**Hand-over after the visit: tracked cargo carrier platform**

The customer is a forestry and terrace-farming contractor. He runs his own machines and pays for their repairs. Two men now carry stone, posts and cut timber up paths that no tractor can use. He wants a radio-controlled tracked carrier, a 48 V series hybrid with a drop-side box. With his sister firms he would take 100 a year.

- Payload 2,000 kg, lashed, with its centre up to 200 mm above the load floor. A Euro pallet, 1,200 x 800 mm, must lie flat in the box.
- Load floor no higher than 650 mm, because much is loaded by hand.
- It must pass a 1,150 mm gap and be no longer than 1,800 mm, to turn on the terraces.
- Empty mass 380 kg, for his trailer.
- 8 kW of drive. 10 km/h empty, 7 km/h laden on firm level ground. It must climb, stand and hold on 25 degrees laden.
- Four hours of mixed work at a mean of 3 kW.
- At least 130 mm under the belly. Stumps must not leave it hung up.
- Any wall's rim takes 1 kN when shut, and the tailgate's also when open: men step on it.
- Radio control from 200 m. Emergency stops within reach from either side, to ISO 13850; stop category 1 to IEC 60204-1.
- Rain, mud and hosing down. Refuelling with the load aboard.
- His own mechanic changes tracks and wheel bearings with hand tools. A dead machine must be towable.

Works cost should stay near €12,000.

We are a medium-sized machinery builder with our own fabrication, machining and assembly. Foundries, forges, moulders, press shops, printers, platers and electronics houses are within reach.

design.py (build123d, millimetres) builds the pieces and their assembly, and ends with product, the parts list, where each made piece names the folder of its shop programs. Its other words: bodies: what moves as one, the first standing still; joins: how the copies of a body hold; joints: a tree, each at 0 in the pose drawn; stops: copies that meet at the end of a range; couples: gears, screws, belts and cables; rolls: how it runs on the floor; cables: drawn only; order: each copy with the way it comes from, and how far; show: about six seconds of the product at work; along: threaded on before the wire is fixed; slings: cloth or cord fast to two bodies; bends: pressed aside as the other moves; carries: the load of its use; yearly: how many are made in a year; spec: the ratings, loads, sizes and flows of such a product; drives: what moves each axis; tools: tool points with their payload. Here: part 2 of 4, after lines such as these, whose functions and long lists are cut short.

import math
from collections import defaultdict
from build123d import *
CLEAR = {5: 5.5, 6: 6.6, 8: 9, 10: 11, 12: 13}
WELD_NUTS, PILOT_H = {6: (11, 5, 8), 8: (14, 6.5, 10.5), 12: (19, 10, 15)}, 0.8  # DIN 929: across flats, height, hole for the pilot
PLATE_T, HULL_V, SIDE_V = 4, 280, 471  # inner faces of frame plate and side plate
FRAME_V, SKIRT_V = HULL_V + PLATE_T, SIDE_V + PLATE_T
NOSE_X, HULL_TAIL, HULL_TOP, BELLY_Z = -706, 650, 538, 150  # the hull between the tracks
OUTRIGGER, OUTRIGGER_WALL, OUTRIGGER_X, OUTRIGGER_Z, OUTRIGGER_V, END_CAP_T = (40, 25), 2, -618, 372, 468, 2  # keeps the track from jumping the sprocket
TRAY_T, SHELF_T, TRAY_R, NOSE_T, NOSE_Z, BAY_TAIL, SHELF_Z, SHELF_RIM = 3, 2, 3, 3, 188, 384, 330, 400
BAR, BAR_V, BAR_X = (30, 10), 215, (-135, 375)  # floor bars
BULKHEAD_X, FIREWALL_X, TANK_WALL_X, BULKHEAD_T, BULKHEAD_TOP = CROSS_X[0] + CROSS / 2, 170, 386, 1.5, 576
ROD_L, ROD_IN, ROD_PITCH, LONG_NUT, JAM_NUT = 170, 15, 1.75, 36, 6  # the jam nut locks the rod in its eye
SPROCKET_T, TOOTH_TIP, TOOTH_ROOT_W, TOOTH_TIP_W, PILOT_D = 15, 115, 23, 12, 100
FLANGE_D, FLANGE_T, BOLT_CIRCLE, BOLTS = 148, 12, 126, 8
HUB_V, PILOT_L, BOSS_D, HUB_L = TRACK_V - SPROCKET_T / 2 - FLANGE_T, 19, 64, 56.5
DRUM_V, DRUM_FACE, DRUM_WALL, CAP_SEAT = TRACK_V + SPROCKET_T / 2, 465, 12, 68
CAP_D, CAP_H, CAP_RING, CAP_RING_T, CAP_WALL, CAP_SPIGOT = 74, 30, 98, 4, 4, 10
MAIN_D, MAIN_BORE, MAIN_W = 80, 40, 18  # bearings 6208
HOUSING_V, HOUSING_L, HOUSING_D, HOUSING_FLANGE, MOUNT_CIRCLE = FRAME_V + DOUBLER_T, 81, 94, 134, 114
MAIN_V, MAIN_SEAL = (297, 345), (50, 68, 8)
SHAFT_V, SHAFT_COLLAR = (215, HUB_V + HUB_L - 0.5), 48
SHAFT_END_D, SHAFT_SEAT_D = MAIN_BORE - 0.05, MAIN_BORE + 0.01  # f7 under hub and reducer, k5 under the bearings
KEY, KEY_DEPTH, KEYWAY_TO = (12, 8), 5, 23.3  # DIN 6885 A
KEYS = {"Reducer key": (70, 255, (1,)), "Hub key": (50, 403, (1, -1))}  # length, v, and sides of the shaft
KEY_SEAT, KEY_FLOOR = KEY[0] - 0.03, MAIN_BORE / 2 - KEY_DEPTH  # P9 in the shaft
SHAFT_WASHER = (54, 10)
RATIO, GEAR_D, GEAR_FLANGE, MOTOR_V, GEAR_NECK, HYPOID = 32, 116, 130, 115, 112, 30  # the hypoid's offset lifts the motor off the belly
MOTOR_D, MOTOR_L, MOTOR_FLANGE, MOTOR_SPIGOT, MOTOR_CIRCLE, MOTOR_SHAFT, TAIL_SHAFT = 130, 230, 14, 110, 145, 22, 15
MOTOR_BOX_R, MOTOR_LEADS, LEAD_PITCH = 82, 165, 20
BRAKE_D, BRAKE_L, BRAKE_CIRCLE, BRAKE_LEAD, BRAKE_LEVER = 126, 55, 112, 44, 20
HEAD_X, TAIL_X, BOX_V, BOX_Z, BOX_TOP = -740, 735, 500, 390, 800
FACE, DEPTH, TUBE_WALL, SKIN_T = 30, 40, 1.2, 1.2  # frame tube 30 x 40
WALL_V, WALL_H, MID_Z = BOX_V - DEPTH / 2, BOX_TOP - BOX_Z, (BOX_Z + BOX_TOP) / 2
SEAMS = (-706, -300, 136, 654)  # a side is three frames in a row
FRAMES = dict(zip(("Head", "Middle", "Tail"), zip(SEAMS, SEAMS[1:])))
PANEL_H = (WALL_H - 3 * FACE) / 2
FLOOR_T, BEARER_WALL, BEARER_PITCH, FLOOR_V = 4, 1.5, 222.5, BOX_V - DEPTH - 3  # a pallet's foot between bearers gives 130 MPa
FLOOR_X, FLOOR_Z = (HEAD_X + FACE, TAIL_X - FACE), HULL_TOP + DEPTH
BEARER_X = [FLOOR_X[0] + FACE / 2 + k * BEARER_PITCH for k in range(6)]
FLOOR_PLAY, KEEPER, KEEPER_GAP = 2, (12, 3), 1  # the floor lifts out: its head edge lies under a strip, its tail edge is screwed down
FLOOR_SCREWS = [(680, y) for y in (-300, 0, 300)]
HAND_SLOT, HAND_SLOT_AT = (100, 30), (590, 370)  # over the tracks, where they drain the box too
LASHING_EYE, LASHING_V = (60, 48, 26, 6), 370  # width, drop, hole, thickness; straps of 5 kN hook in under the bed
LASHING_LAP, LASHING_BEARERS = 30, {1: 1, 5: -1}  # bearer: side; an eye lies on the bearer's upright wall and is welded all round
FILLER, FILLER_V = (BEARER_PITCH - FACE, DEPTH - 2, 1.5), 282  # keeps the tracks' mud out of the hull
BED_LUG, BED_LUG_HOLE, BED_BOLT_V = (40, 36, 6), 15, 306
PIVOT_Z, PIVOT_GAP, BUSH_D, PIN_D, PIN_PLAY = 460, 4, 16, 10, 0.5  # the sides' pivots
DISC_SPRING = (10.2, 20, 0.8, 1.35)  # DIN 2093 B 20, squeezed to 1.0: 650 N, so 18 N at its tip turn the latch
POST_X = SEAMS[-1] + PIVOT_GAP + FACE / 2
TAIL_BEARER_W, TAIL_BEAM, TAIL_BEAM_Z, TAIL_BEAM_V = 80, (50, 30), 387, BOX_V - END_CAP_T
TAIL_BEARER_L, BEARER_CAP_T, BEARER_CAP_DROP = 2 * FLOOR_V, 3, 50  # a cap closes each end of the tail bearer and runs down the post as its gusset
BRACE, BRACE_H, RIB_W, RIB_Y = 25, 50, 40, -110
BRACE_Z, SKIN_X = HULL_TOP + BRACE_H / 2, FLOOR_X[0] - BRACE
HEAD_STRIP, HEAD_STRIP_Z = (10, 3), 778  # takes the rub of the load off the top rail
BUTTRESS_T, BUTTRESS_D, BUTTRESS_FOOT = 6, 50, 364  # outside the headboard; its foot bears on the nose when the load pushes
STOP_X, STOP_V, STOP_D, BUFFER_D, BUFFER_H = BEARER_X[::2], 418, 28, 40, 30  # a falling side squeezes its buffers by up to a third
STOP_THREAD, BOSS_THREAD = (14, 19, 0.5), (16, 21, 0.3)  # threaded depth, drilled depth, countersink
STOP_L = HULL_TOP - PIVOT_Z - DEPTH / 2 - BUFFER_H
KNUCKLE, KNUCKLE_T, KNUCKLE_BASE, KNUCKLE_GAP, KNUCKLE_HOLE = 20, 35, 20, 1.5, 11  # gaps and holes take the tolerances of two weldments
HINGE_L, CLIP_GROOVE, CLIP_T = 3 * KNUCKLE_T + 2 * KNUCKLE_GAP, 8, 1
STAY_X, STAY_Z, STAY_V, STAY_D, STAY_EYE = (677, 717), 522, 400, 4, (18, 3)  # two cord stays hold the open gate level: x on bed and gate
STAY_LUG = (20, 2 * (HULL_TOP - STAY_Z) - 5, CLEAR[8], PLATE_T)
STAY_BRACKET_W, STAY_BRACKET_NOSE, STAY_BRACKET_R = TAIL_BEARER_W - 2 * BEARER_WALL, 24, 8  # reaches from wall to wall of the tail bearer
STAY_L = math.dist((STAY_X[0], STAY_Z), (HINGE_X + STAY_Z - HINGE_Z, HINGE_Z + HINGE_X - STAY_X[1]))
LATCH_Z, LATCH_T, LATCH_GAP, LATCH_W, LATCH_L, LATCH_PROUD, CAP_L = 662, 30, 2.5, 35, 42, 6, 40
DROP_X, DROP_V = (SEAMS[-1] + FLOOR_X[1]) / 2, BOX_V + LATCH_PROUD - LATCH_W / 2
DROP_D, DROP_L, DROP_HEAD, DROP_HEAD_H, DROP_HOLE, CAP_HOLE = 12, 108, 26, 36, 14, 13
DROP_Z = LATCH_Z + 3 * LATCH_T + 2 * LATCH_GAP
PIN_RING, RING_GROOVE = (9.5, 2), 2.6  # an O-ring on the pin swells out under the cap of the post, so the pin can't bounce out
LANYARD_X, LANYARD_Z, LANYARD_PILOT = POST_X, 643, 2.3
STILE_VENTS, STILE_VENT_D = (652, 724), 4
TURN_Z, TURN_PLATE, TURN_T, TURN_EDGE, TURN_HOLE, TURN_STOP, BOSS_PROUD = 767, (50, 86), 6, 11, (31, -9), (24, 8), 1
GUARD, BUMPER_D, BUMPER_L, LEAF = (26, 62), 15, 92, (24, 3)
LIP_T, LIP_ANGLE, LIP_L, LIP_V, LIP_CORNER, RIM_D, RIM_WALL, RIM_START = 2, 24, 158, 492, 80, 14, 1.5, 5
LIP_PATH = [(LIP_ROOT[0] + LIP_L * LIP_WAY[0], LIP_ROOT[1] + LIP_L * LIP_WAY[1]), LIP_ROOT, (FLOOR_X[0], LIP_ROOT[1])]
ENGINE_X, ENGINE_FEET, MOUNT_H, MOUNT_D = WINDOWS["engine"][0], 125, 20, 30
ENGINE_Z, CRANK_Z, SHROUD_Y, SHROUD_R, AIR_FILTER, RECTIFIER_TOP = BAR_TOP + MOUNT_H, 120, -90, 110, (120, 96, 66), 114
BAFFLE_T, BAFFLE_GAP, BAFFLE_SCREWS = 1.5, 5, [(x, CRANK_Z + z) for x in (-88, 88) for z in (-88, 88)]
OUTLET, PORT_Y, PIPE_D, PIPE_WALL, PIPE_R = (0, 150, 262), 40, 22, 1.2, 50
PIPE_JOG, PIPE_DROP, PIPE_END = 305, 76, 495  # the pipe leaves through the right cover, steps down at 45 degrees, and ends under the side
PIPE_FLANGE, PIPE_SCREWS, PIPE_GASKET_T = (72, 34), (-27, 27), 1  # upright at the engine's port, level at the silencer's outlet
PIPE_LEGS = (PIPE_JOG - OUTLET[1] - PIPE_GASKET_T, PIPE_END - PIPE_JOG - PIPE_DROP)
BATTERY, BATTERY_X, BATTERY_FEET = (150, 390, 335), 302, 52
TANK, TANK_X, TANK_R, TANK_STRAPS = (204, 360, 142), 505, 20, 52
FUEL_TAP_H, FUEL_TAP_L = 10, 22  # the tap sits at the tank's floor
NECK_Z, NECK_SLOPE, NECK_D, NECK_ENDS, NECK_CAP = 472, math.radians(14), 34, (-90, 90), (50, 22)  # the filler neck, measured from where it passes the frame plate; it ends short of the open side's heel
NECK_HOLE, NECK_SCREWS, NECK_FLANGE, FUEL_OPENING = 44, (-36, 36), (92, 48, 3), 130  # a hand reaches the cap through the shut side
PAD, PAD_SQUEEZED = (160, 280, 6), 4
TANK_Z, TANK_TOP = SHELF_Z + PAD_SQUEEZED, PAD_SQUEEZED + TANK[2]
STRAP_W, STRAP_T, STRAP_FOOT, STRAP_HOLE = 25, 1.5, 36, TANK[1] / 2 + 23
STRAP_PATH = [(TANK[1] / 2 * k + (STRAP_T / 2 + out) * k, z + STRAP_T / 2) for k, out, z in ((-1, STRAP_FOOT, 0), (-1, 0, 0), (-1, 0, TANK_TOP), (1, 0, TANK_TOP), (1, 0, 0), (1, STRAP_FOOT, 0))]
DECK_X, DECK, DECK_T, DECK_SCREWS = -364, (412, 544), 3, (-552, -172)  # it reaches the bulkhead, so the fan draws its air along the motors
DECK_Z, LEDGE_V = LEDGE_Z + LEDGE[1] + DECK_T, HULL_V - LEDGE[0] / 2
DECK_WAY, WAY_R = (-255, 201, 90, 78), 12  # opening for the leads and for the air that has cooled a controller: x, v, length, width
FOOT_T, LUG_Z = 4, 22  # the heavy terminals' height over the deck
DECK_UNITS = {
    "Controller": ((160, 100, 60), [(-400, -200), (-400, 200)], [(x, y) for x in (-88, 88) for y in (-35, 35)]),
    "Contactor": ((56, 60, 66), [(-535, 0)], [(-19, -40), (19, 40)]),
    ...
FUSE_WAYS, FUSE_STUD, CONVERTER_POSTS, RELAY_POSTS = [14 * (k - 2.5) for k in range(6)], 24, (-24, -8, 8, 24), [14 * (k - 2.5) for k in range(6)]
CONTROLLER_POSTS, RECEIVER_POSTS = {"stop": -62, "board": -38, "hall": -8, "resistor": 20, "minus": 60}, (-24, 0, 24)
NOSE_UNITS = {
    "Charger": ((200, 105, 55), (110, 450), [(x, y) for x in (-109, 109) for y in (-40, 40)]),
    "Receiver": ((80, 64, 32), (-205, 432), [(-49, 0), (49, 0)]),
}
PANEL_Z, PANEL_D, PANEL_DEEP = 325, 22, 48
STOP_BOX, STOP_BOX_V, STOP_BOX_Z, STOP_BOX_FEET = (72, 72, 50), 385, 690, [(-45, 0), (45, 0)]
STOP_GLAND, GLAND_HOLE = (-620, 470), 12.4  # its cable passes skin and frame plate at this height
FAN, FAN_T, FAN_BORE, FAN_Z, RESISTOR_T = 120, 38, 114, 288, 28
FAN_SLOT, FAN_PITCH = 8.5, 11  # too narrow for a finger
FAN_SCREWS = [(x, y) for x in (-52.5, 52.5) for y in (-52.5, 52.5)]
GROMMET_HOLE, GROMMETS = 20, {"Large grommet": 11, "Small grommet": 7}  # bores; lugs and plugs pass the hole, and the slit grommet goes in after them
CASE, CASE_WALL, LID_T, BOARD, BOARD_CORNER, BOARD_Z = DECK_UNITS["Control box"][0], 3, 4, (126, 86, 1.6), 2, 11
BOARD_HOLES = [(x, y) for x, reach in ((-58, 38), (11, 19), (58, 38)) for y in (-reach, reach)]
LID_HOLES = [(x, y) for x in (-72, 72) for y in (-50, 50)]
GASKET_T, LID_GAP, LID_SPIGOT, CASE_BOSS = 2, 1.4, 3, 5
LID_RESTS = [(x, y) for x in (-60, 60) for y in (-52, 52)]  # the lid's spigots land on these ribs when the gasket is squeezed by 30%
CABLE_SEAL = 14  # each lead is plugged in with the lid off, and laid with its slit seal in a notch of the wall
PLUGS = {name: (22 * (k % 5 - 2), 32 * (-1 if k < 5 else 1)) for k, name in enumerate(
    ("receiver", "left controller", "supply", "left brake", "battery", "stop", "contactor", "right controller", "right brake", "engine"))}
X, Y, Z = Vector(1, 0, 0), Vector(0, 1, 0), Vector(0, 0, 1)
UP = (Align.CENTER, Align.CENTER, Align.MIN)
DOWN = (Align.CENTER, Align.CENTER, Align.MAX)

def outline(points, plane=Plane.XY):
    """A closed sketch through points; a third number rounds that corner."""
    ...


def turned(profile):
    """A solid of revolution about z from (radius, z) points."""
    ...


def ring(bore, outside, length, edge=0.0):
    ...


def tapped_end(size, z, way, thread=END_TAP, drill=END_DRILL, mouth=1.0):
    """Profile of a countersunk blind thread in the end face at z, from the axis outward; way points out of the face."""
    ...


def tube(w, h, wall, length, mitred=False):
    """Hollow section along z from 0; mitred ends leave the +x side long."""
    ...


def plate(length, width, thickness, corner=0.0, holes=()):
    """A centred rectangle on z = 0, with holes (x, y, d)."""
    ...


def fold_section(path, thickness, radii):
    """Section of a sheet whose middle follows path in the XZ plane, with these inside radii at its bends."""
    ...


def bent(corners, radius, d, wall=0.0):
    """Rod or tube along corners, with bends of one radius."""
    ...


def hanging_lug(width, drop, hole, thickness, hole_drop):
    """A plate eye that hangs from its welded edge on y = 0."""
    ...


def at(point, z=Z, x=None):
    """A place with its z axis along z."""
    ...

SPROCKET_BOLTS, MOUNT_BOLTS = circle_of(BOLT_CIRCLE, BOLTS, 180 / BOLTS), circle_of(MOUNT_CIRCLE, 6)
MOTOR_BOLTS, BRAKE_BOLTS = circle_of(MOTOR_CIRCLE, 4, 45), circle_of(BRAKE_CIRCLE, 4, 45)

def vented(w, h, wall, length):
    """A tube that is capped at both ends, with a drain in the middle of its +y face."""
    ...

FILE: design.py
def make_sprocket_hub():
    bore, flange, pilot, boss, step = MAIN_BORE / 2, FLANGE_D / 2, PILOT_D / 2 - 0.03, BOSS_D / 2, FLANGE_T + PILOT_L
    with BuildPart() as piece:
        add(turned([(bore, 1), (bore + 1, 0), (flange - 1, 0), (flange, 1), (flange, FLANGE_T - 1), (flange - 1, FLANGE_T), (pilot, FLANGE_T), (pilot, step - 1), (pilot - 1, step),
                    (boss, step, 3), (boss, HUB_L - 1), (boss - 1, HUB_L), (bore + 1, HUB_L), (bore, HUB_L - 1)]))
        Box(2 * KEYWAY_TO, KEY[0], HUB_L, align=UP, mode=Mode.SUBTRACT)
        with Locations(SPROCKET_BOLTS):
            Hole(5)
    return piece.part


DRUM_L = DRUM_FACE - DRUM_V


def make_sprocket_drum():
    pilot, outside, seat, floor = PILOT_D / 2, FLANGE_D / 2, CAP_SEAT / 2, DRUM_L - DRUM_WALL
    with BuildPart() as piece:
        add(turned([(pilot, 1), (pilot + 1, 0), (outside - 1, 0), (outside, 1), (outside, DRUM_L - 1), (outside - 1, DRUM_L), (seat + 1, DRUM_L), (seat, DRUM_L - 1), (seat, floor), (pilot, floor, 3)]))
        with Locations(SPROCKET_BOLTS):
            Hole(CLEAR[10] / 2)
    return piece.part


def make_hub_cap():
    spigot, inside = CAP_SEAT / 2 + 0.045, CAP_SEAT / 2 - CAP_WALL
    return turned([(0, CAP_H - CAP_WALL), (inside, CAP_H - CAP_WALL, 2), (inside, -CAP_SPIGOT), (spigot - 1, -CAP_SPIGOT), (spigot, 1 - CAP_SPIGOT), (spigot, 0), (CAP_RING / 2, 0), (CAP_RING / 2, CAP_RING_T - 1),
                   (CAP_RING / 2 - 1, CAP_RING_T), (CAP_D / 2, CAP_RING_T, 2), (CAP_D / 2, CAP_H, 4), (0, CAP_H)])


def make_bearing_housing():
    bore, nose, flange, body, shoulder = MAIN_D / 2, MAIN_SEAL[1] / 2, HOUSING_FLANGE / 2, HOUSING_D / 2, MAIN_V[1] + MAIN_W - HOUSING_V
    with BuildPart() as piece:
        add(turned([(bore, 1), (bore + 1, 0), (flange - 1, 0), (flange, 1), (flange, FLANGE_T - 1), (flange - 1, FLANGE_T), (body, FLANGE_T, 1.5), (body, HOUSING_L - 3), (body - 3, HOUSING_L),
                    (nose + 1, HOUSING_L), (nose, HOUSING_L - 1), (nose, shoulder), (bore, shoulder)]))
        with Locations(MOUNT_BOLTS):
            Hole(CLEAR[10] / 2)
    return piece.part


def make_drive_shaft():
    """z is measured as v."""
    end, seat, collar = SHAFT_END_D / 2, SHAFT_SEAT_D / 2, SHAFT_COLLAR / 2
    (low, high), inner, outer = SHAFT_V, MAIN_V[0] + MAIN_W, MAIN_V[1]
    with BuildPart() as piece:
        add(turned([(0, low), (end - 1, low), (end, low + 1), (end, MAIN_V[0] - 1), (seat, MAIN_V[0]), (seat, inner), (collar, inner), (collar, outer), (seat, outer), (seat, outer + MAIN_W),
                    (end, outer + MAIN_W + 1), (end, high - 1), (end - 1, high)] + tapped_end(12, high, 1)[::-1]))
        for length, v, sides in KEYS.values():
            with BuildSketch(*[Plane((k * KEY_FLOOR, 0, v), Z, X * k) for k in sides]):
                SlotOverall(length - KEY[0] + KEY_SEAT, KEY_SEAT)
            extrude(amount=KEY[1], mode=Mode.SUBTRACT)
    return piece.part


SHAFT_SLEEVE_L = HUB_V - MAIN_V[1] - MAIN_W


def make_shaft_sleeve():
    return ring(MAIN_BORE, MAIN_SEAL[0], SHAFT_SLEEVE_L, 0.5)


def make_ring_spacer():
    return ring(MAIN_D - 8, MAIN_D - 0.2, MAIN_V[1] - MAIN_V[0] - MAIN_W, 0.5)


def make_shaft_washer():
    return ring(CLEAR[12], *SHAFT_WASHER)


def parallel_key(name):
    with BuildPart() as piece:
        with BuildSketch():
            SlotOverall(KEYS[name][0], KEY[0])
        extrude(amount=KEY[1])
    return piece.part


INPUT_Z = MOTOR_V - HULL_V  # the reducer's input axis, behind its flange


def reducer_case(s):
    """z is the output axis, from the flange; the input comes in along -x, above that axis on either side of the carrier."""
    r, spigot, axis = GEAR_D / 2, MAIN_V[0] - HULL_V - 0.5, at((0, -s * HYPOID, INPUT_Z), X)
    with BuildPart() as piece:
        with BuildSketch():
            Circle(GEAR_FLANGE / 2)
            Rectangle(2 * GEAR_FLANGE, GEAR_D + 2, mode=Mode.INTERSECT)
        extrude(amount=-24)
        add(turned([(0, spigot), (MAIN_D / 2 - 0.6, spigot), (MAIN_D / 2 - 0.03, spigot - 0.6), (MAIN_D / 2 - 0.03, 0), (r, 0), (r, INPUT_Z - 55, 8), (0, INPUT_Z - 55)]))
        with Locations(axis):
            add(turned([(0, -20), (44, -20, 20), (44, GEAR_NECK), (0, GEAR_NECK)]))
        with Locations(axis * Pos(0, 0, GEAR_NECK - 20)):
            add(plate(MOTOR_D, MOTOR_D, 20, 18, [(x, y, 8) for x, y in MOTOR_BOLTS]))
        add(turned([(0, spigot), (36.5, spigot), (36.5, spigot - 3), (30.1, spigot - 3), (30.1, -59), (53, -59), (53, -96), (46, -96), (46, INPUT_Z - 22), (0, INPUT_Z - 22)]), mode=Mode.SUBTRACT)
        with Locations(axis):
            add(turned([(0, 0), (20.1, 0), (20.1, 44.9), (26.2, 44.9), (26.2, 60.1), (20.1, 60.1), (20.1, GEAR_NECK - 5), (MOTOR_SPIGOT / 2, GEAR_NECK - 5), (MOTOR_SPIGOT / 2, GEAR_NECK), (0, GEAR_NECK)]), mode=Mode.SUBTRACT)
        with Locations(MOUNT_BOLTS):
            Cylinder(5, 20, align=DOWN, mode=Mode.SUBTRACT)
    return piece.part


def make_reducer_case():
    return reducer_case(-1)


def make_right_reducer_case():
    return reducer_case(1)


def make_reducer_output():
    """Hollow shaft, planet carrier, sun shaft and crown wheel as one; the teeth are left out"""
    face, floor = MAIN_V[0] - HULL_V - 3, SHAFT_V[0] - HULL_V - 2
    with BuildPart() as piece:
        add(turned([(0, floor), (MAIN_BORE / 2, floor), (MAIN_BORE / 2, face - 1), (MAIN_BORE / 2 + 1, face), (30, face), (30, -59.2), (52, -59.2), (52, -95.8), (12, -95.8), (12, INPUT_Z + 25),
                    (32, INPUT_Z + 25), (32, INPUT_Z + 15), (0, INPUT_Z + 15)]))
        with Locations((0, 0, floor)):
            Box(KEYWAY_TO, KEY[0], face - floor, align=(Align.MIN, Align.CENTER, Align.MIN), mode=Mode.SUBTRACT)
    return piece.part


def make_reducer_input():
    """Hypoid pinion with its keyed socket for the motor; z points to the motor, from the output axis."""
    mouth = GEAR_NECK - 6
    with BuildPart() as piece:
        add(turned([(0, -8), (14, -8), (14, 24), (20, 30), (20, 45), (26, 45), (26, 60), (20, 60), (20, mouth), (MOTOR_SHAFT / 2, mouth), (MOTOR_SHAFT / 2, mouth - 42), (0, mouth - 42)]))
        with Locations((0, 0, mouth)):
            Box(MOTOR_SHAFT / 2 + 2.8, 6, 42, align=(Align.MIN, Align.CENTER, Align.MAX), mode=Mode.SUBTRACT)
    return piece.part


def make_motor_case():
    """The shaft points along +z from the flange; the terminal box lies on +x."""
    r = MOTOR_D / 2
    with BuildPart() as piece:
        with Locations((0, 0, -MOTOR_FLANGE)):
            add(plate(MOTOR_D, MOTOR_D, MOTOR_FLANGE, 18, [(x, y, CLEAR[8]) for x, y in MOTOR_BOLTS]))
        Cylinder(MOTOR_SPIGOT / 2 - 0.03, 4, align=UP)
        with BuildSketch(Plane.XY.offset(-MOTOR_FLANGE)):
            Circle(r - 9)
            with PolarLocations(r - 6, 24):
                Rectangle(11, 4)
        extrude(amount=2 * MOTOR_FLANGE + 2 - MOTOR_L)
        with Locations((0, 0, -MOTOR_L)):
            Cylinder(r, MOTOR_FLANGE + 2, align=UP)
        with Locations((MOTOR_BOX_R - 8, 0, 8 - MOTOR_LEADS)):
            Box(46, 66, 70, align=UP)
        with Locations([(MOTOR_BOX_R, k * LEAD_PITCH, -MOTOR_LEADS) for k in (-1, 0, 1)]):
            Cylinder(8, 8, align=UP)
        with Locations(at((MOTOR_BOX_R + 15, 0, 35 - MOTOR_LEADS), X)):
            Cylinder(7, 8, align=UP)  # Hall sensor plug
        add(turned([(0, 5), (MOTOR_SHAFT / 2 + 0.05, 5), (MOTOR_SHAFT / 2 + 0.05, -29.8), (35, -29.8), (35, 29.8 - MOTOR_L), (TAIL_SHAFT / 2 + 0.05, 29.8 - MOTOR_L),
                    (TAIL_SHAFT / 2 + 0.05, -MOTOR_L), (0, -MOTOR_L)]), mode=Mode.SUBTRACT)
        with Locations([(x, y, -MOTOR_L) for x, y in BRAKE_BOLTS]):
            Cylinder(3, 13, align=UP, mode=Mode.SUBTRACT)
    return piece.part


def make_motor_rotor():
    with BuildPart() as piece:
        add(turned([(0, 45), (MOTOR_SHAFT / 2, 45), (MOTOR_SHAFT / 2, -30), (34.3, -30), (34.3, 30 - MOTOR_L), (TAIL_SHAFT / 2, 30 - MOTOR_L), (TAIL_SHAFT / 2, -MOTOR_L - 30), (0, -MOTOR_L - 30)]))
        with Locations((MOTOR_SHAFT / 2 - 0.5, 0, 26)):
            Box(6, 6, 32)
        with Locations((TAIL_SHAFT / 2 - 0.5, 0, -MOTOR_L - 15)):
            Box(5, 5, 22)
    return piece.part


def make_brake_coil():
    """z points away from the motor; the lead leaves the back on +x, where the hand release stands too."""
    r = BRAKE_D / 2
    with BuildPart() as piece:
        add(turned([(16, 0), (r, 0), (r, BRAKE_L - 2), (r - 2, BRAKE_L), (0, BRAKE_L), (0, 34), (16, 34), (16, 18.2), (49, 18.2), (49, 5.8), (16, 5.8)]))
        with Locations((BRAKE_LEAD, 0, BRAKE_L)):
            Cylinder(6, 6, align=UP)
        with Locations((r + 8, 0, BRAKE_LEVER)):
            Box(26, 16, 12, align=UP)  # lever and cable stop
        with Locations(BRAKE_BOLTS):
            Hole(CLEAR[6] / 2)
    return piece.part


def make_brake_disc():
    with BuildPart() as piece:
        add(turned([(TAIL_SHAFT / 2, 2), (15, 2), (15, 6), (48, 6), (48, 18), (15, 18), (15, 28), (TAIL_SHAFT / 2, 28)]))
        Box(TAIL_SHAFT / 2 + 2.3, 5, 30, align=(Align.MIN, Align.CENTER, Align.MIN), mode=Mode.SUBTRACT)
    return piece.part


# ---------------------------------------------------------------- bed
def make_floor():
    middle = sum(FLOOR_X) / 2
    with BuildPart() as piece:
        with BuildSketch():
            RectangleRounded(FLOOR_X[1] - FLOOR_X[0] - 2 * FLOOR_PLAY, 2 * FLOOR_V, 3)
            with Locations([(x - middle, y) for x, y in FLOOR_SCREWS]):
                Circle((CLEAR[8] + 1) / 2, mode=Mode.SUBTRACT)
            with Locations([(HAND_SLOT_AT[0] - middle, s * HAND_SLOT_AT[1]) for s in (-1, 1)]):
                SlotOverall(*HAND_SLOT, rotation=90, mode=Mode.SUBTRACT)
        extrude(amount=FLOOR_T)
    return piece.part


def make_lashing_eye():
    width, drop, hole, thickness = LASHING_EYE
    return hanging_lug(width, LASHING_LAP + drop, hole, thickness, LASHING_LAP + drop / 2)


def make_stay_lug():
    return hanging_lug(*STAY_LUG, HULL_TOP - STAY_Z)


def make_gate_stay():
    """As it hangs with the gate shut, clear of the gate's rail: x from the bed's eye to the gate's, y up."""
    span, (eye, thick) = STAY_X[1] - STAY_X[0], STAY_EYE
    sag = (STAY_L - span / 4) / 2 - 2
    with BuildPart() as piece:
        add(bent([(0, -eye, thick / 2), (0, -sag, thick / 2), (span / 2, -sag, thick / 2), (span, -eye, thick / 2)], 2 * STAY_D, STAY_D))
        with BuildSketch():
            with Locations((0, 0), (span, 0)):
                Circle(eye / 2)
                Rectangle(STAY_D + 2, eye + 6, align=(Align.CENTER, Align.MAX))
                Circle(CLEAR[8] / 2, mode=Mode.SUBTRACT)
        extrude(amount=thick)
    return piece.part


def make_floor_keeper():
    return plate(KEEPER[0], 2 * FLOOR_V, KEEPER[1])


def make_filler():
    return plate(*FILLER)


EDGE_RAIL_L = FLOOR_X[1] - TAIL_BEARER_W - FLOOR_X[0]
TAIL_BEARER_X = FLOOR_X[1] - TAIL_BEARER_W / 2
TAIL_BEARER_HOLES = [(x - TAIL_BEARER_X, FLOOR_V + y) for x, y in FLOOR_SCREWS]


def make_edge_rail():
    return tube(FACE, DEPTH, BEARER_WALL, EDGE_RAIL_L)


def make_bearer():
    return tube(FACE, DEPTH, BEARER_WALL, 2 * (FLOOR_V - FACE))


def make_tail_bearer():
    with BuildPart() as piece:
        add(vented(TAIL_BEARER_W, DEPTH, BEARER_WALL, TAIL_BEARER_L))
        with Locations([at((x, 0, z), Y) for x, z in TAIL_BEARER_HOLES]):
            Hole(BUSH_D / 2)
    return piece.part


def make_bearer_cap():
    head, tail, foot, r = FLOOR_X[1] - TAIL_BEARER_W, FLOOR_X[1], HULL_TOP - BEARER_CAP_DROP, 2 * BEARER_WALL
    with BuildPart() as piece:
        extrude(outline([(head, FLOOR_Z, r), (head, HULL_TOP, r), (POST_X - FACE / 2, foot, r), (POST_X + FACE / 2, foot, r), (tail, HULL_TOP, r), (tail, FLOOR_Z, r)]), BEARER_CAP_T)
    return piece.part


def make_stay_bracket():
    foot = HULL_TOP - STAY_LUG[1]
    root = [(TAIL_BEARER_X + k * STAY_BRACKET_W / 2, HULL_TOP) for k in (1, -1)]
    nose = [(STAY_X[0] + k * STAY_BRACKET_NOSE / 2, foot, STAY_BRACKET_R) for k in (-1, 1)]
    with BuildPart() as piece:
        extrude(outline(root + nose), PLATE_T)
        with Locations((STAY_X[0], STAY_Z)):
            Hole(CLEAR[8] / 2)
    return piece.part


def make_tail_beam():
    return vented(*TAIL_BEAM, BEARER_WALL, 2 * TAIL_BEAM_V)


def make_beam_cap():
    return plate(*TAIL_BEAM, END_CAP_T, 2 * BEARER_WALL)


def make_bed_lug():
    """Its hole is wide enough for the tolerances of two weldments."""
    return plate(*BED_LUG, 3, [(0, 0, BED_LUG_HOLE)])


def make_tail_post():
    with BuildPart() as piece:
        add(tube(FACE, DEPTH, BEARER_WALL, LATCH_Z - TAIL_BEAM_Z))
        with Locations(at((0, 0, PIVOT_Z - TAIL_BEAM_Z), X)):
            Hole(BUSH_D / 2)
        with Locations(at((0, 0, LANYARD_Z - TAIL_BEAM_Z), Y)):
            Hole(LANYARD_PILOT / 2)
    return piece.part


def make_head_post():
    with BuildPart() as piece:
        add(tube(FACE, DEPTH, BEARER_WALL, WALL_H))
        with Locations(at((0, 0, PIVOT_Z - BOX_Z), X), at((0, 0, TURN_Z - BOX_Z), Y)):
            Hole(BUSH_D / 2)
    return piece.part


HEAD_W, GATE_W = 2 * (BOX_V - DEPTH), 2 * (BOX_V - FACE)
RIB_L = BOX_TOP - FACE - BRACE_Z - BRACE_H / 2


def make_head_rail():
    return tube(FACE, FACE, TUBE_WALL, HEAD_W)


def make_head_brace():
    return tube(BRACE, BRACE_H, BEARER_WALL, HEAD_W)


def make_head_rib():
    return tube(BRACE, RIB_W, TUBE_WALL, RIB_L)


STOP_STUDS = [(s * STOP_BOX_V + y, STOP_BOX_Z + z) for s in (-1, 1) for y, z in STOP_BOX_FEET]


def make_head_skin():
    """x is the carrier's y, and y points down."""
    holes = [(y, MID_Z - z, 5) for y, z in STOP_STUDS] + [(s * STOP_BOX_V, MID_Z - STOP_GLAND[1], GROMMET_HOLE) for s in (-1, 1)]
    return plate(HEAD_W, WALL_H - 2 * FACE, SKIN_T, holes=holes)


def make_head_strip():
    return plate(2 * FLOOR_V, *HEAD_STRIP)


def make_buttress():
    """Lies on the skin and both rails, and is deepest at the brace."""
    skin, foot, top = SKIN_X - SKIN_T, NOSE_X - 0.5, BOX_TOP - 4
    with BuildPart() as piece:
        extrude(outline([(foot, BUTTRESS_FOOT), (foot, BOX_Z), (HEAD_X, BOX_Z), (HEAD_X, BOX_Z + FACE), (skin, BOX_Z + FACE), (skin, BOX_TOP - FACE), (HEAD_X, BOX_TOP - FACE), (HEAD_X, top),
                         (HEAD_X - 12, top, 6), (skin - BUTTRESS_D, BRACE_Z, 200), (HEAD_X - 20, BUTTRESS_FOOT, 15)]), BUTTRESS_T)
    return piece.part


def make_lip():
    with BuildPart() as piece:
        extrude(fold_section(LIP_PATH, LIP_T, [TRAY_R]), LIP_V, both=True)
        fillet([e for e in piece.edges() if e.length < LIP_T + 0.1 and e.center().X < LIP_PATH[0][0] + 1], LIP_CORNER)
    return piece.part


def make_lip_rim():
    """x points out along the lip, from its root."""
    return bent([(RIM_START, -LIP_V, 0), (LIP_L, -LIP_V, 0), (LIP_L, LIP_V, 0), (RIM_START, LIP_V, 0)], LIP_CORNER, RIM_D, RIM_WALL)


def make_wall_stop():
    return turned([(0, STOP_L), (STOP_D / 2, STOP_L), (STOP_D / 2, 0.5), (STOP_D / 2 - 0.5, 0)] + tapped_end(8, 0, -1, *STOP_THREAD)[::-1])


BUSH_L = FACE + PIVOT_GAP / 2


def make_pivot_bush():
    return ring(PIN_D + PIN_PLAY, BUSH_D, BUSH_L, 0.3)


def threaded_boss(length):
    """Weld-in boss with a blind M8 thread from z = 0."""
    r = BUSH_D / 2
    return turned([(0, length), (r - 0.3, length), (r, length - 0.3), (r, 0.3), (r - 0.3, 0)] + tapped_end(8, 0, -1, *BOSS_THREAD)[::-1])


def make_pivot_boss():
    return threaded_boss(FACE)


def make_screw_boss():
    """For the turn latches and the floor's screws."""
    return threaded_boss(DEPTH + BOSS_PROUD)


def latch_block(length, width, hole, d):
    """Sawn from flat bar along x from 0, with the drop pin's hole."""
    with BuildPart() as piece:
        Box(length, width, LATCH_T, align=(Align.MIN, Align.CENTER, Align.MIN))
        with Locations(hole):
            Hole(d / 2)
    return piece.part


def make_latch_lug():
    return latch_block(LATCH_L, LATCH_W, (DROP_X - SEAMS[-1], 0), DROP_HOLE)


POST_CAP_HOLE = (DEPTH + LATCH_PROUD - LATCH_W / 2, 0)


def make_post_cap():
    """x points outward from the post's inner face."""
    return latch_block(DEPTH + LATCH_PROUD, CAP_L, POST_CAP_HOLE, CAP_HOLE)


PIN_GROOVE = (LATCH_Z - DROP_Z - RING_GROOVE, LATCH_Z - DROP_Z)


def make_drop_pin():
    r, head, root, (a, b) = DROP_D / 2, DROP_HEAD / 2, PIN_RING[0] / 2, PIN_GROOVE
    with BuildPart() as piece:
        add(turned([(0, -DROP_L), (r - 2, -DROP_L), (r, 5 - DROP_L), (r, a), (root, a), (root, b), (r, b), (r, 0), (head - 1, 0), (head, 1), (head, DROP_HEAD_H, 11), (0, DROP_HEAD_H)]))
        with Locations(at((0, 0, DROP_HEAD_H / 2), Y)):
            Hole(4)  # for the lanyard
    return piece.part


def make_turn_latch():
    """The two edges beside its pivot meet the latch stop, shut and open."""
    (w, h), edge = TURN_PLATE, TURN_EDGE
    with BuildPart() as piece:
        extrude(outline([(-edge, edge - h, 7), (w - edge, edge - h, 7), (w - edge, edge, 7), (-edge, edge, edge + 1)]), TURN_T)
        Hole(PIN_D / 2 + 0.15)
        with Locations(TURN_HOLE):
            Hole(3)  # for a pull cord
    return piece.part


def make_latch_stop():
    return plate(*TURN_STOP, TURN_STOP[1])


def make_pin_guard():
    return plate(*GUARD, PLATE_T, 3)


def make_corner_bumper():
    """Takes the knocks that would meet the latch lugs."""
    with BuildPart() as piece:
        Cylinder(BUMPER_D / 2, BUMPER_L, align=UP)
    return piece.part


def make_latch_leaf():
    return plate(LEAF[0], BUMPER_L, LEAF[1], 3)


def make_knuckle():
    """Sawn from flat bar. The pin runs along z; the base, at -x, is welded."""
    with BuildPart() as piece:
        with Locations((-KNUCKLE_BASE, 0)):
            Box(KNUCKLE_BASE + KNUCKLE / 2, KNUCKLE, KNUCKLE_T, align=(Align.MIN, Align.CENTER, Align.MIN))
        Hole(KNUCKLE_HOLE / 2)
    return piece.part


HINGE_GROOVE = (HINGE_L + 0.5, HINGE_L + 0.5 + CLIP_T + 0.05)
HINGE_PIN_L = HINGE_L + 5


def make_hinge_pin():
    """With the groove for an E-clip DIN 6799 - 8."""
    r, groove, (a, b) = PIN_D / 2, CLIP_GROOVE / 2, HINGE_GROOVE
    return turned([(0, -3), (7, -3), (7.5, -2.5), (7.5, 0), (r, 0), (r, a), (groove, a), (groove, b), (r, b), (r, HINGE_PIN_L - 1), (r - 1, HINGE_PIN_L), (0, HINGE_PIN_L)])


# ---------------------------------------------------------------- drop sides and gate
def make_stile():
    return tube(FACE, DEPTH, TUBE_WALL, WALL_H - FACE, True)


def make_pivot_stile():
    with BuildPart() as piece:
        add(make_stile())
        with Locations(at((0, 0, PIVOT_Z - BOX_Z - FACE / 2), X)):
            Hole(BUSH_D / 2)
        with Locations([at((0, 0, z - BOX_Z - FACE / 2), Y) for z in STILE_VENTS]):
            Hole(STILE_VENT_D / 2)
    return piece.part


def opening(frame):
    return FRAMES[frame][1] - FRAMES[frame][0] - 2 * FACE


def make_head_frame_rail():
    return tube(FACE, DEPTH, TUBE_WALL, opening("Head") + FACE, True)


def make_middle_frame_rail():
    return tube(FACE, DEPTH, TUBE_WALL, opening("Middle") + FACE, True)


def make_tail_frame_rail():
    return tube(FACE, DEPTH, TUBE_WALL, opening("Tail") + FACE, True)


def make_head_frame_rib():
    return tube(FACE, DEPTH, TUBE_WALL, opening("Head"))


def make_middle_frame_rib():
    return tube(FACE, DEPTH, TUBE_WALL, opening("Middle"))


def make_tail_frame_rib():
    return tube(FACE, DEPTH, TUBE_WALL, opening("Tail"))


def make_head_panel():
    return plate(opening("Head"), PANEL_H, SKIN_T)


def make_middle_panel():
    return plate(opening("Middle"), PANEL_H, SKIN_T)


def make_tail_panel():
    return plate(opening("Tail"), PANEL_H, SKIN_T)


def make_fuel_panel():
    """The right side's lower tail panel, open in front of the filler cap"""
    return plate(opening("Tail"), PANEL_H, SKIN_T, holes=[(TANK_X - sum(FRAMES["Tail"]) / 2, 0, FUEL_OPENING)])


def make_gate_stile():
    return tube(FACE, FACE, TUBE_WALL, WALL_H - FACE, True)

def make_gate_rail():
    return tube(FACE, FACE, TUBE_WALL, GATE_W + FACE, True)


def make_gate_brace():
    return tube(BRACE, BRACE_H, BEARER_WALL, GATE_W)


def make_gate_skin():
    return plate(GATE_W, WALL_H - 2 * FACE, SKIN_T)


# ---------------------------------------------------------------- power
PORT = at((0, PORT_Y, OUTLET[2]), Y, Z)


def pipe_flange(thickness, bore, screw=CLEAR[6]):
    return plate(*PIPE_FLANGE, thickness, 8, [(0, 0, bore)] + [(x, 0, screw) for x in PIPE_SCREWS])


def make_range_extender():
    """Crankshaft along y: fan at -y, alternator at +y."""
    with BuildPart() as piece:
        add(plate(2 * ENGINE_FEET + 40, 2 * BAR_V + 30, FOOT_T, 15, [(i * ENGINE_FEET, j * BAR_V, CLEAR[8]) for i in (-1, 1) for j in (-1, 1)]))
        with Locations((0, -20, 2 - MOUNT_H)):
            add(plate(2 * ENGINE_FEET + 36, 160, MOUNT_H - 2, 10))  # sump
        with BuildSketch(Plane.XZ.offset(-50)):
            with Locations((0, 92)):
                RectangleRounded(200, 180, 30)
        extrude(amount=50 - SHROUD_Y)
        with Locations(at((0, SHROUD_Y, CRANK_Z), -Y)):
            add(turned([(0, 0), (SHROUD_R, 0), (SHROUD_R, 66, 20), (72, 66), (68, 92, 6), (0, 92)]))  # fan shroud and starter
        with Locations(at((0, SHROUD_Y, CRANK_Z), Y)):
            add(plate(2 * SHROUD_R + 2, 2 * SHROUD_R + 2, 14, 25))  # flange for a baffle
        with Locations([at((x, SHROUD_Y, z), Y) for x, z in BAFFLE_SCREWS]):
            Cylinder(3, 12, align=UP, mode=Mode.SUBTRACT)
        with BuildSketch(Plane.XZ.offset(-50)):
            with Locations((0, CRANK_Z)):
                Circle(84)
                with PolarLocations(88, 16):
                    Rectangle(12, 6)
        extrude(amount=-125)
        with Locations((0, -20, 180)):
            Cylinder(38, 112, align=UP)
            with Locations([(0, 0, 10 + 12 * k) for k in range(7)]):
                Box(112, 104, 4, align=UP)
        with Locations((0, -122, CRANK_Z + SHROUD_R + 2)):
            add(plate(*AIR_FILTER, 14))  # with the carburettor
        with Locations((0, -65, 250)):
            Box(40, 70, 28)
        with Locations(PORT * Pos(0, 0, -28)):
            add(plate(*PIPE_FLANGE, 28, 8))
        with Locations(PORT):
            Cylinder(PIPE_D / 2, 24, align=DOWN, mode=Mode.SUBTRACT)
            with Locations([(x, 0) for x in PIPE_SCREWS]):
                Cylinder(3, 14, align=DOWN, mode=Mode.SUBTRACT)
        with Locations((-122, 135, FOOT_T)):
            Box(44, 124, RECTIFIER_TOP - FOOT_T, align=UP)  # rectifier and governor
    return piece.part


def make_baffle():
    """In the engine's x and z; it moves with the engine, clear of walls, floor and bearer."""
    head, tail = BULKHEAD_X + BULKHEAD_T + BAFFLE_GAP - ENGINE_X, FIREWALL_X - BAFFLE_GAP - ENGINE_X
    foot, top = FOOT_T + 1, FLOOR_Z - BAFFLE_GAP - ENGINE_Z
    with BuildPart() as piece:
        with BuildSketch():
            add(outline([(head, foot, 5), (tail, foot, 5), (tail, top, 5), (head, top, 5)]))
            with Locations((0, CRANK_Z)):
                Circle(SHROUD_R + 2, mode=Mode.SUBTRACT)
                Rectangle(AIR_FILTER[0] + 4, SHROUD_R + AIR_FILTER[2] + 4, align=(Align.CENTER, Align.MIN), mode=Mode.SUBTRACT)
            with Locations((0, foot)):
                Rectangle(AIR_FILTER[0], CRANK_Z, mode=Mode.SUBTRACT)
            with Locations((BEARER_X[3] - ENGINE_X, top)):
                RectangleRounded(FACE + 2 * BAFFLE_GAP, 2 * DEPTH, 5, mode=Mode.SUBTRACT)
            with Locations(BAFFLE_SCREWS):
                Circle(CLEAR[6] / 2, mode=Mode.SUBTRACT)
        extrude(amount=BAFFLE_T)
    return piece.part


def make_silencer():
    """In the engine's coordinates; the two screws of its inlet are reached through sleeves in the can."""
    can, inlet = at((-100, PORT_Y + 50, OUTLET[2]), X), PORT * Pos(0, 0, PIPE_GASKET_T)
    sleeves = [inlet * Pos(x, 0, PLATE_T) for x in PIPE_SCREWS]
    with BuildPart() as hollow:
        with Locations(can):
            add(turned([(0, 1.2), (40.8, 1.2, 8.8), (40.8, 208.8, 8.8), (0, 208.8)]))
        with Locations(sleeves):
            Cylinder(7, 100, align=UP, mode=Mode.SUBTRACT)
    with BuildPart() as shield:
        add(ring(92, 94, 180))
        Box(100, 72, 400, mode=Mode.SUBTRACT)
        split(bisect_by=Plane.XZ, keep=Keep.BOTTOM)
        with Locations([(0, 44, z) for z in (10, 170)]):
            Box(12, 5, 12)
    with BuildPart() as piece:
        with Locations(can):
            add(turned([(0, 0), (42, 0, 10), (42, 210, 10), (0, 210)]))
        with Locations(can * Pos(0, 0, 15)):
            add(shield.part)
        with Locations(inlet):
            add(pipe_flange(PLATE_T, PIPE_D))
            Cylinder(15, 20, align=UP)
            Cylinder(PIPE_D / 2, 24, align=UP, mode=Mode.SUBTRACT)
        with Locations(at(OUTLET, -Y)):
            add(pipe_flange(12, PIPE_D, 6))
            Cylinder(15, 30, align=UP)
            Cylinder(PIPE_D / 2 - PIPE_WALL, 40, align=UP, mode=Mode.SUBTRACT)
        with Locations(sleeves):
            Cylinder(5.8, 100, align=UP, mode=Mode.SUBTRACT)
        add(hollow.part, mode=Mode.SUBTRACT)
    return piece.part


def make_exhaust_pipe():
    level, end = PIPE_LEGS
    return bent([(0, 0, 0), (0, level, 0), (0, level + PIPE_DROP, -PIPE_DROP), (0, level + PIPE_DROP + end, -PIPE_DROP)], PIPE_R, PIPE_D, PIPE_WALL)


def make_exhaust_flange():
    return pipe_flange(PLATE_T, PIPE_D + 0.2)


def make_engine_mount():
    return turned([(0, -8), (4, -8), (4, 0), (MOUNT_D / 2, 0), (MOUNT_D / 2, MOUNT_H), (4, MOUNT_H), (4, MOUNT_H + 16), (0, MOUNT_H + 16)])


def make_battery():
    with BuildPart() as piece:
        add(plate(*BATTERY, 8))
        add(plate(BATTERY[0] - 16, 2 * BAR_V + 28, FOOT_T, 6, [(i * BATTERY_FEET, j * BAR_V, CLEAR[8]) for i in (-1, 1) for j in (-1, 1)]))
        with Locations((0, -BATTERY[1] / 2 - 30, BATTERY[2] - 48)):
            Box(36, 70, 90)  # power and management plugs
    return piece.part


NECK_WAY = Vector(0, math.cos(NECK_SLOPE), math.sin(NECK_SLOPE))
NECK = at((TANK_X, HULL_V + PLATE_T / 2, NECK_Z), NECK_WAY)


def make_tank():
    spigot = Pos(-TANK_X, 0, -TANK_Z) * NECK * Pos(0, 0, NECK_ENDS[0] - 28)
    with BuildPart() as piece:
        Box(*TANK, align=UP)
        fillet(piece.edges(), TANK_R)
        with Locations((0, 0, TANK[2])):
            add(plate(2 * TANK_STRAPS - STRAP_W - 0.4, TANK[1] - 2 * TANK_R, 5, 6))  # locates the straps
        with Locations(spigot):
            Cylinder(NECK_D / 2, 53, align=UP)
            Cylinder(NECK_D / 2 - 2.5, 53, align=UP, mode=Mode.SUBTRACT)
        with Locations(at((0, TANK_R - TANK[1] / 2, FUEL_TAP_H), -Y)):
            Cylinder(9, TANK_R + FUEL_TAP_L, align=UP)  # tap
        with BuildPart(mode=Mode.SUBTRACT) as room:
            with Locations((0, 0, 3)):
                Box(*(size - 6 for size in TANK), align=UP)
            fillet(room.edges(), TANK_R - 3)
    return piece.part


def make_fuel_neck():
    """Along z, with the hose that is clipped on the tank's spigot at its lower end, and its cap."""
    (low, high), r, (cap, cap_l) = NECK_ENDS, NECK_D / 2, NECK_CAP
    with BuildPart() as piece:
        with Locations(NECK.inverse() * at((TANK_X, FRAME_V, NECK_Z), Y)):
            add(plate(*NECK_FLANGE, 12, [(x, 0, CLEAR[8]) for x in NECK_SCREWS]))
        add(turned([(0, low), (r + 3, low), (r + 3, low + 60), (r, low + 60), (r, high), (cap / 2, high), (cap / 2, high + cap_l, 5), (0, high + cap_l)]))
        add(turned([(0, low), (r, low), (r, low + 28), (r - 1.2, low + 28), (r - 1.2, high + 10), (0, high + 10)]), mode=Mode.SUBTRACT)
    return piece.part


def make_tank_pad():
    return plate(*PAD, 10)


STRAP_RADII = [TRAY_R, TANK_R, TANK_R, TRAY_R]


def make_tank_strap():
    with BuildPart() as piece:
        extrude(fold_section(STRAP_PATH, STRAP_T, STRAP_RADII), STRAP_W / 2, both=True)
        with GridLocations(2 * STRAP_HOLE, 0, 2, 1):
            Hole(CLEAR[6] / 2)
    return piece.part


# ---------------------------------------------------------------- electrics
DECK_NUTS = [(x + u, y + w) for _, spots, feet in DECK_UNITS.values() for x, y in spots for u, w in feet]


def make_deck():
    with BuildPart() as piece:
        with BuildSketch():
            with Locations((DECK_X, 0)):
                RectangleRounded(*DECK, 6)
            with Locations(DECK_NUTS):
                Circle(6.4 / 2, mode=Mode.SUBTRACT)  # self-clinching nuts M5
            with Locations([(DECK_WAY[0], s * DECK_WAY[1]) for s in (-1, 1)]):
                RectangleRounded(*DECK_WAY[2:], WAY_R, mode=Mode.SUBTRACT)
            with Locations([(x, s * LEDGE_V) for x in DECK_SCREWS for s in (-1, 1)]):
                Circle(CLEAR[6] / 2 + 0.7, mode=Mode.SUBTRACT)
        extrude(amount=DECK_T)
    return piece.part


def make_edge_trim():
    """A rubber channel round an opening in the deck."""
    (length, width), wall, grip = DECK_WAY[2:], 1.5, 3
    with BuildPart() as piece:
        add(plate(length, width, DECK_T, WAY_R))
        with Locations((0, 0, -wall), (0, 0, DECK_T)):
            add(plate(length + 2 * grip, width + 2 * grip, wall, WAY_R + grip))
        with Locations((0, 0, -wall)):
            add(plate(length - 2 * wall, width - 2 * wall, DECK_T + 2 * wall, WAY_R - wall), mode=Mode.SUBTRACT)
    return piece.part


def grommet(bore, sheet=BULKHEAD_T, boot=0):
    """The push-in kind: a flange on one side, a cone on the other. With no bore it is a plug; a boot goes on beyond the flange, and ends blind."""
    r, hole, half = bore / 2, GROMMET_HOLE / 2, sheet / 2
    top = [(r, half + boot - 2), (0, half + boot - 2), (0, half + boot), (r + 2, half + boot, 3), (r + 2, half + 2)] if boot else [(r, half + 2)]
    return turned(top + [(hole + 2, half + 2, 1), (hole + 2, half), (hole, half), (hole, -half), (hole + 0.8, -half), (hole - 0.8, -half - 3), (r, -half - 3)])


def make_cable_seal():
    """y runs through the control box's wall, and z = 0 is the wall's top."""
    with BuildPart() as piece:
        Box(CABLE_SEAL, CASE_WALL, CABLE_SEAL, align=DOWN)
        with Locations([(0, k * (CASE_WALL + 1.5) / 2) for k in (-1, 1)]):
            Box(CABLE_SEAL + 4, 1.5, CABLE_SEAL + 2, align=DOWN)
        with Locations(at((0, 0, -CABLE_SEAL / 2), Y)):
            Hole(3.1)
    return piece.part


def make_brake_resistor():
    """A grid of two elements in a frame of the fan's size, tapped on both faces; its terminals lie on -x and +x."""
    with BuildPart() as piece:
        add(plate(FAN, FAN, RESISTOR_T, 7, [(0, 0, FAN_BORE)]))
        with Locations((0, 0, 4)):
            with GridLocations(FAN_PITCH, 0, 9, 1):
                Box(1.5, FAN - 2, RESISTOR_T - 10, align=UP)
        with Locations(FAN_SCREWS):
            Cylinder(2.5, 12, align=UP, mode=Mode.SUBTRACT)
        with Locations([(x, y, RESISTOR_T) for x, y in FAN_SCREWS]):
            Cylinder(2, 10, align=DOWN, mode=Mode.SUBTRACT)
        with Locations([at((s * FAN / 2, 0, RESISTOR_T / 2), X * s) for s in (-1, 1)]):
            Cylinder(7, 8, align=UP)
    return piece.part


def make_fan():
    """Blows toward z = 0."""
    with BuildPart() as piece:
        add(plate(FAN, FAN, FAN_T, 7, [(0, 0, FAN_BORE + 2)] + [(x, y, 4.5) for x, y in FAN_SCREWS]))
        Cylinder(24, FAN_T - 2, align=UP)
        with PolarLocations(FAN_BORE / 3 + 2, 4, 45):
            Box(FAN_BORE / 3, 5, 4, align=UP)
        with Locations((0, 0, FAN_T / 2 + 1)):
            with PolarLocations(FAN_BORE / 3, 7):
                Box(FAN_BORE / 3 - 5, 1.5, 32, rotation=(45, 0, 0))
        with Locations((0, 0, FAN_T)):
            with GridLocations(FAN_PITCH - 2, 0, 11, 1):
                Box(1.5, FAN, 1.5, align=DOWN)  # finger guard
    return piece.part


def unit(size, feet, posts=(), fins=0):
    """A bought case on a foot plate, with terminals (point, way, diameter) 8 long and cooling fins on top."""
    span = [max(size[k], 2 * max(abs(f[k]) for f in feet) + 14) for k in (0, 1)]
    with BuildPart() as piece:
        add(plate(*span, FOOT_T, 4, [(x, y, CLEAR[5]) for x, y in feet]))
        add(plate(*size, 4))
        if fins:
            with Locations([(0, s * (size[1] / 2 - 8 - 8 * k), size[2]) for s in (-1, 1) for k in range(fins)]):
                Box(size[0], 4, 20, mode=Mode.SUBTRACT)
        for point, way, d in posts:
            with Locations(at(point, way)):
                Cylinder(d / 2, 8, align=UP)
    return piece.part


def make_controller():
    size, _, feet = DECK_UNITS["Controller"]
    phases = [((size[0] / 2, k * LEAD_PITCH, LUG_Z + 10), X, 14) for k in (-1, 0, 1)]
    return unit(size, feet, phases + [((-size[0] / 2, 0, LUG_Z), -X, 16)] + [((x, 0, size[2]), Z, 20 if name == "minus" else 13) for name, x in CONTROLLER_POSTS.items()], 4)


def make_contactor():
    size, _, feet = DECK_UNITS["Contactor"]
    lugs = [((-size[0] / 2, 0, LUG_Z), -X, 16)] + [((0, s * size[1] / 2, LUG_Z), Y * s, 16) for s in (-1, 1)]
    return unit(size, feet, lugs + [((-14, 0, size[2]), Z, 12), ((14, 16, size[2]), Z, 10)])


def make_main_fuse():
    size, _, feet = DECK_UNITS["Main fuse"]
    return unit(size, feet, [((FUSE_STUD, 0, size[2]), Z, 20)])


def make_fuse_box():
    size, _, feet = DECK_UNITS["Fuse box"]
    return unit(size, feet, [((x, 0, size[2]), Z, 12) for x in FUSE_WAYS])


def make_converter():
    size, _, feet = DECK_UNITS["Converter"]
    return unit(size, feet, [((x, 0, size[2]), Z, 11) for x in CONVERTER_POSTS], 3)


def make_safety_relay():
    size, _, feet = DECK_UNITS["Safety relay"]
    return unit(size, feet, [((0, y, size[2]), Z, 11) for y in RELAY_POSTS])


def make_charger():
    size, _, feet = NOSE_UNITS["Charger"]
    return unit(size, feet, [((x, 0, size[2]), Z, 14) for x in (20, 85)], 5)


def make_receiver():
    size, _, feet = NOSE_UNITS["Receiver"]
    return unit(size, feet, [((x, 0, size[2]), Z, 11) for x in RECEIVER_POSTS])


def panel_unit(head):
    """A unit for a 22 mm panel hole: its head's profile outside, its threaded barrel behind z = 0."""
    return turned([(0, -PANEL_DEEP), (PANEL_D / 2 - 1, -PANEL_DEEP), (PANEL_D / 2 - 1, -18), (PANEL_D / 2, -18), (PANEL_D / 2, 0)] + head)


def make_stop_button():
    """A mushroom on its own sealed box; the gland lies on +y."""
    _, high, deep = STOP_BOX
    with BuildPart() as piece:
        add(unit(STOP_BOX, STOP_BOX_FEET, [((0, high / 2, deep / 2), Y, 16)]))
        with Locations((0, 0, deep)):
            add(turned([(0, 0), (15, 0), (15, 8), (11, 8), (11, 18), (20, 18), (20, 30, 8), (0, 30)]))
    return piece.part


def make_brake_release():
    return panel_unit([(15, 0), (15, 6), (6, 6), (6, 22), (19, 22), (19, 32, 4), (0, 32)])


def make_key_switch():
    with BuildPart() as piece:
        add(panel_unit([(15, 0), (15, 10, 3), (0, 10)]))
        with Locations((0, 0, 10)):
            Box(3, 20, 20, align=UP)
    return piece.part


def make_mains_inlet():
    return panel_unit([(17, 0), (17, 4), (14, 4), (14, 8), (16, 8), (16, 22, 3), (0, 22)])


def make_antenna():
    return panel_unit([(24, 0), (22, 30, 10), (0, 30)])


def make_isolator():
    """Fitted from behind: z = 0 is the inner face of the panel."""
    with BuildPart() as piece:
        add(turned([(0, -PANEL_DEEP), (29, -PANEL_DEEP, 5), (29, 0), (PANEL_D / 2, 0), (PANEL_D / 2, 16), (9, 16), (9, 20), (0, 20)]))
        with Locations((0, 0, 20)):
            Box(6, 20, 16, align=UP)
    return piece.part


def make_control_box():
    length, width, height = CASE
    feet = DECK_UNITS["Control box"][2]
    with BuildPart() as piece:
        add(plate(length, width, height, 6))
        add(plate(24, width + 34, FOOT_T, 5, [(x, y, CLEAR[5]) for x, y in feet]))
        with Locations((0, 0, CASE_WALL)):
            add(plate(length - 2 * CASE_WALL, width - 2 * CASE_WALL, height, 3), mode=Mode.SUBTRACT)
        for holes, top, boss in ((LID_HOLES, height, CASE_BOSS), (BOARD_HOLES, BOARD_Z, 3.7)):
            with Locations(holes):
                Cylinder(boss, top, align=UP)
            with Locations([(x, y, top) for x, y in holes]):
                Cylinder(1.15, 9, align=DOWN, mode=Mode.SUBTRACT)
        with Locations(LID_RESTS):
            Box(4, 3, height + LID_GAP - LID_SPIGOT, align=UP)
        with Locations([(x, math.copysign(width / 2, y), height) for x, y in PLUGS.values()]):
            Box(CABLE_SEAL, 3 * CASE_WALL, CABLE_SEAL, align=DOWN, mode=Mode.SUBTRACT)
    return piece.part


def make_lid_gasket():
    length, width, _ = CASE
    with BuildPart() as piece:
        with BuildSketch() as shape:
            RectangleRounded(length, width, 6)
            Rectangle(length - 2 * CASE_WALL, width - 2 * CASE_WALL, mode=Mode.SUBTRACT)
            with Locations(LID_HOLES):
                Circle(CASE_BOSS)
                Circle(1.5, mode=Mode.SUBTRACT)
        extrude(shape.sketch, GASKET_T)
    return piece.part


def make_control_lid():
    length, width, _ = CASE
    with BuildPart() as piece:
        add(plate(length, width, LID_T, 6, [(x, y, 3.4) for x, y in LID_HOLES]))
        with BuildSketch():
            with Locations([(x, math.copysign(width / 2 - CASE_WALL - 1.3, y)) for x, y in LID_RESTS]):
                Rectangle(8, 2)
            with Locations([(s * (length / 2 - CASE_WALL - 1.3), 0) for s in (-1, 1)]):
                Rectangle(2, width - 30)
        extrude(amount=-LID_SPIGOT)
    return piece.part


def make_control_board():
    return plate(*BOARD, BOARD_CORNER, [(x, y, 3.2) for x, y in BOARD_HOLES])


# ---------------------------------------------------------------- standard parts
def hexagon(across, height, bore=0.0):
    corner = across / math.sqrt(3)
    with BuildPart() as piece:
        with BuildSketch():
            RegularPolygon(corner, 6)
        extrude(amount=height)
        edge = 0.8 * (corner - across / 2)
        add(turned([(bore / 2, 0), (across / 2 - 0.05, 0), (corner + 0.05, edge), (corner + 0.05, height - edge), (across / 2 - 0.05, height), (bore / 2, height)]), mode=Mode.INTERSECT)
    return piece.part


def shank(d, length):
    return [(0, -length), (d / 2 - 0.6, -length), (d / 2, 0.6 - length), (d / 2, 0)]


def hex_bolt(d, length):
    """ISO 4017"""
    across, height = {8: (13, 5.3), 10: (16, 6.4), 12: (18, 7.5)}[d]
    with BuildPart() as piece:
        add(hexagon(across, height))
        add(turned(shank(d, length) + [(0, 0)]))
    return piece.part


def socketed(profile, key, top):
    with BuildPart() as piece:
        add(turned(profile))
        with BuildSketch(Plane.XY.offset(top)):
            RegularPolygon(key / math.sqrt(3), 6)
        extrude(amount=-0.55 * top, mode=Mode.SUBTRACT)
    return piece.part


def cap_screw(d, length):
    """ISO 4762"""
    head, key = {4: (7, 3), 5: (8.5, 4), 6: (10, 5), 8: (13, 6), 10: (16, 8)}[d]
    return socketed(shank(d, length) + [(head / 2, 0), (head / 2, 0.9 * d), (0.445 * head, d), (0, d)], key, d)


def button_screw(d, length):
    """ISO 7380"""
    head, height, key = {6: (10.5, 3.3, 4), 8: (14, 4.4, 5)}[d]
    return socketed(shank(d, length) + [(head / 2, 0), (head / 2, 0.15 * height), (0.45 * head, 0.4 * height), (0.35 * head, 0.78 * height), (0.24 * head, height), (0, height)], key, height)


def shoulder_screw(shoulder, length, head):
    """A 10 mm shoulder with an M8 thread."""
    r = PIN_D / 2
    return socketed([(p[0], p[1] - shoulder) for p in shank(8, length)] + [(r, -shoulder), (r, 0), (8, 0), (8, head - 0.7), (7.3, head), (0, head)], 5, head)


def tapping_screw(length):
    return turned([(0, -length), (0.3, -length), (1.45, 2.3 - length), (1.45, 0), (2.75, 0), (2.75, 1.4), (1.8, 2.4), (0, 2.4)])


def lock_nut(d):
    """ISO 7040"""
    across, steel, height = {5: (8, 4.7, 6.2), 8: (13, 6.8, 9.2)}[d]
    with BuildPart() as piece:
        add(hexagon(across, steel, d))
        add(turned([(d / 2, steel), (0.47 * across, steel), (0.4 * across, height), (d / 2, height)]))
    return piece.part


def weld_nut(d):
    across, height, hole = WELD_NUTS[d]
    with BuildPart() as piece:
        add(hexagon(across, height, d))
        with Locations((0, 0, -PILOT_H)):
            add(ring(d, hole, PILOT_H + 1))
    return piece.part


def clinch_stud(d, length):
    return turned([(0, 0), (d / 2, 0), (d / 2, length - 0.6), (d / 2 - 0.6, length), (0, length)])


def clinch_nut(d, neck, body, height):
    return turned([(d / 2, -0.9), (neck / 2, -0.9), (neck / 2, 0), (body / 2, 0), (body / 2, height), (d / 2, height)])


def gland():
    with BuildPart() as piece:
        add(hexagon(15, 3.5, 6))
        add(turned([(3, -8), (6, -8), (6, 5.5), (8.35, 5.5), (8.35, 16), (6, 22), (3, 22)]))
    return piece.part


def e_clip():
    """DIN 6799 - 8"""
    with BuildPart() as piece:
        add(ring(CLIP_GROOVE, 16, CLIP_T))
        extrude(outline([(0, -3.4), (3, -3.4), (9, -4.5), (9, 4.5), (3, 3.4), (0, 3.4)]), CLIP_T, mode=Mode.SUBTRACT)
    return piece.part


def lip_seal(shaft, outside, width):
    a, b = shaft / 2, outside / 2
    return turned([(a, 1), (a + 1.5, 1), (a + 2.5, width - 2), (b - 1.5, width - 2), (b - 1.5, 0), (b, 0), (b, width), (a, width)])


def make_buffer():
    return turned([(0, -BUFFER_H), (BUFFER_D / 2, -BUFFER_H, 2), (BUFFER_D / 2, 0), (4, 0), (4, 11), (0, 11)])


def make_disc_spring():
    """At its free height, so it stands into the screw's head by what it is squeezed."""
    bore, outside, thick, height = DISC_SPRING
    return turned([(bore / 2, height - thick), (outside / 2, 0), (outside / 2, thick), (bore / 2, height)])


def make_pin_ring():
    inside, cord = PIN_RING
    with BuildPart() as piece:
        with Locations((0, 0, RING_GROOVE / 2)):
            Torus((inside + cord) / 2, cord / 2)
    return piece.part


def make_tension_rod():
    return turned(shank(12, ROD_L) + [(0, 0)])


# ---------------------------------------------------------------- layout: places, bodies, joins, joints and the order of assembly
places, bodies = defaultdict(list), defaultdict(list, chassis=[])
joins, joints, stops, couples, drives, slings, bends, order, cables = ([] for _ in range(9))
SIDES = {-1: "left", 1: "right"}
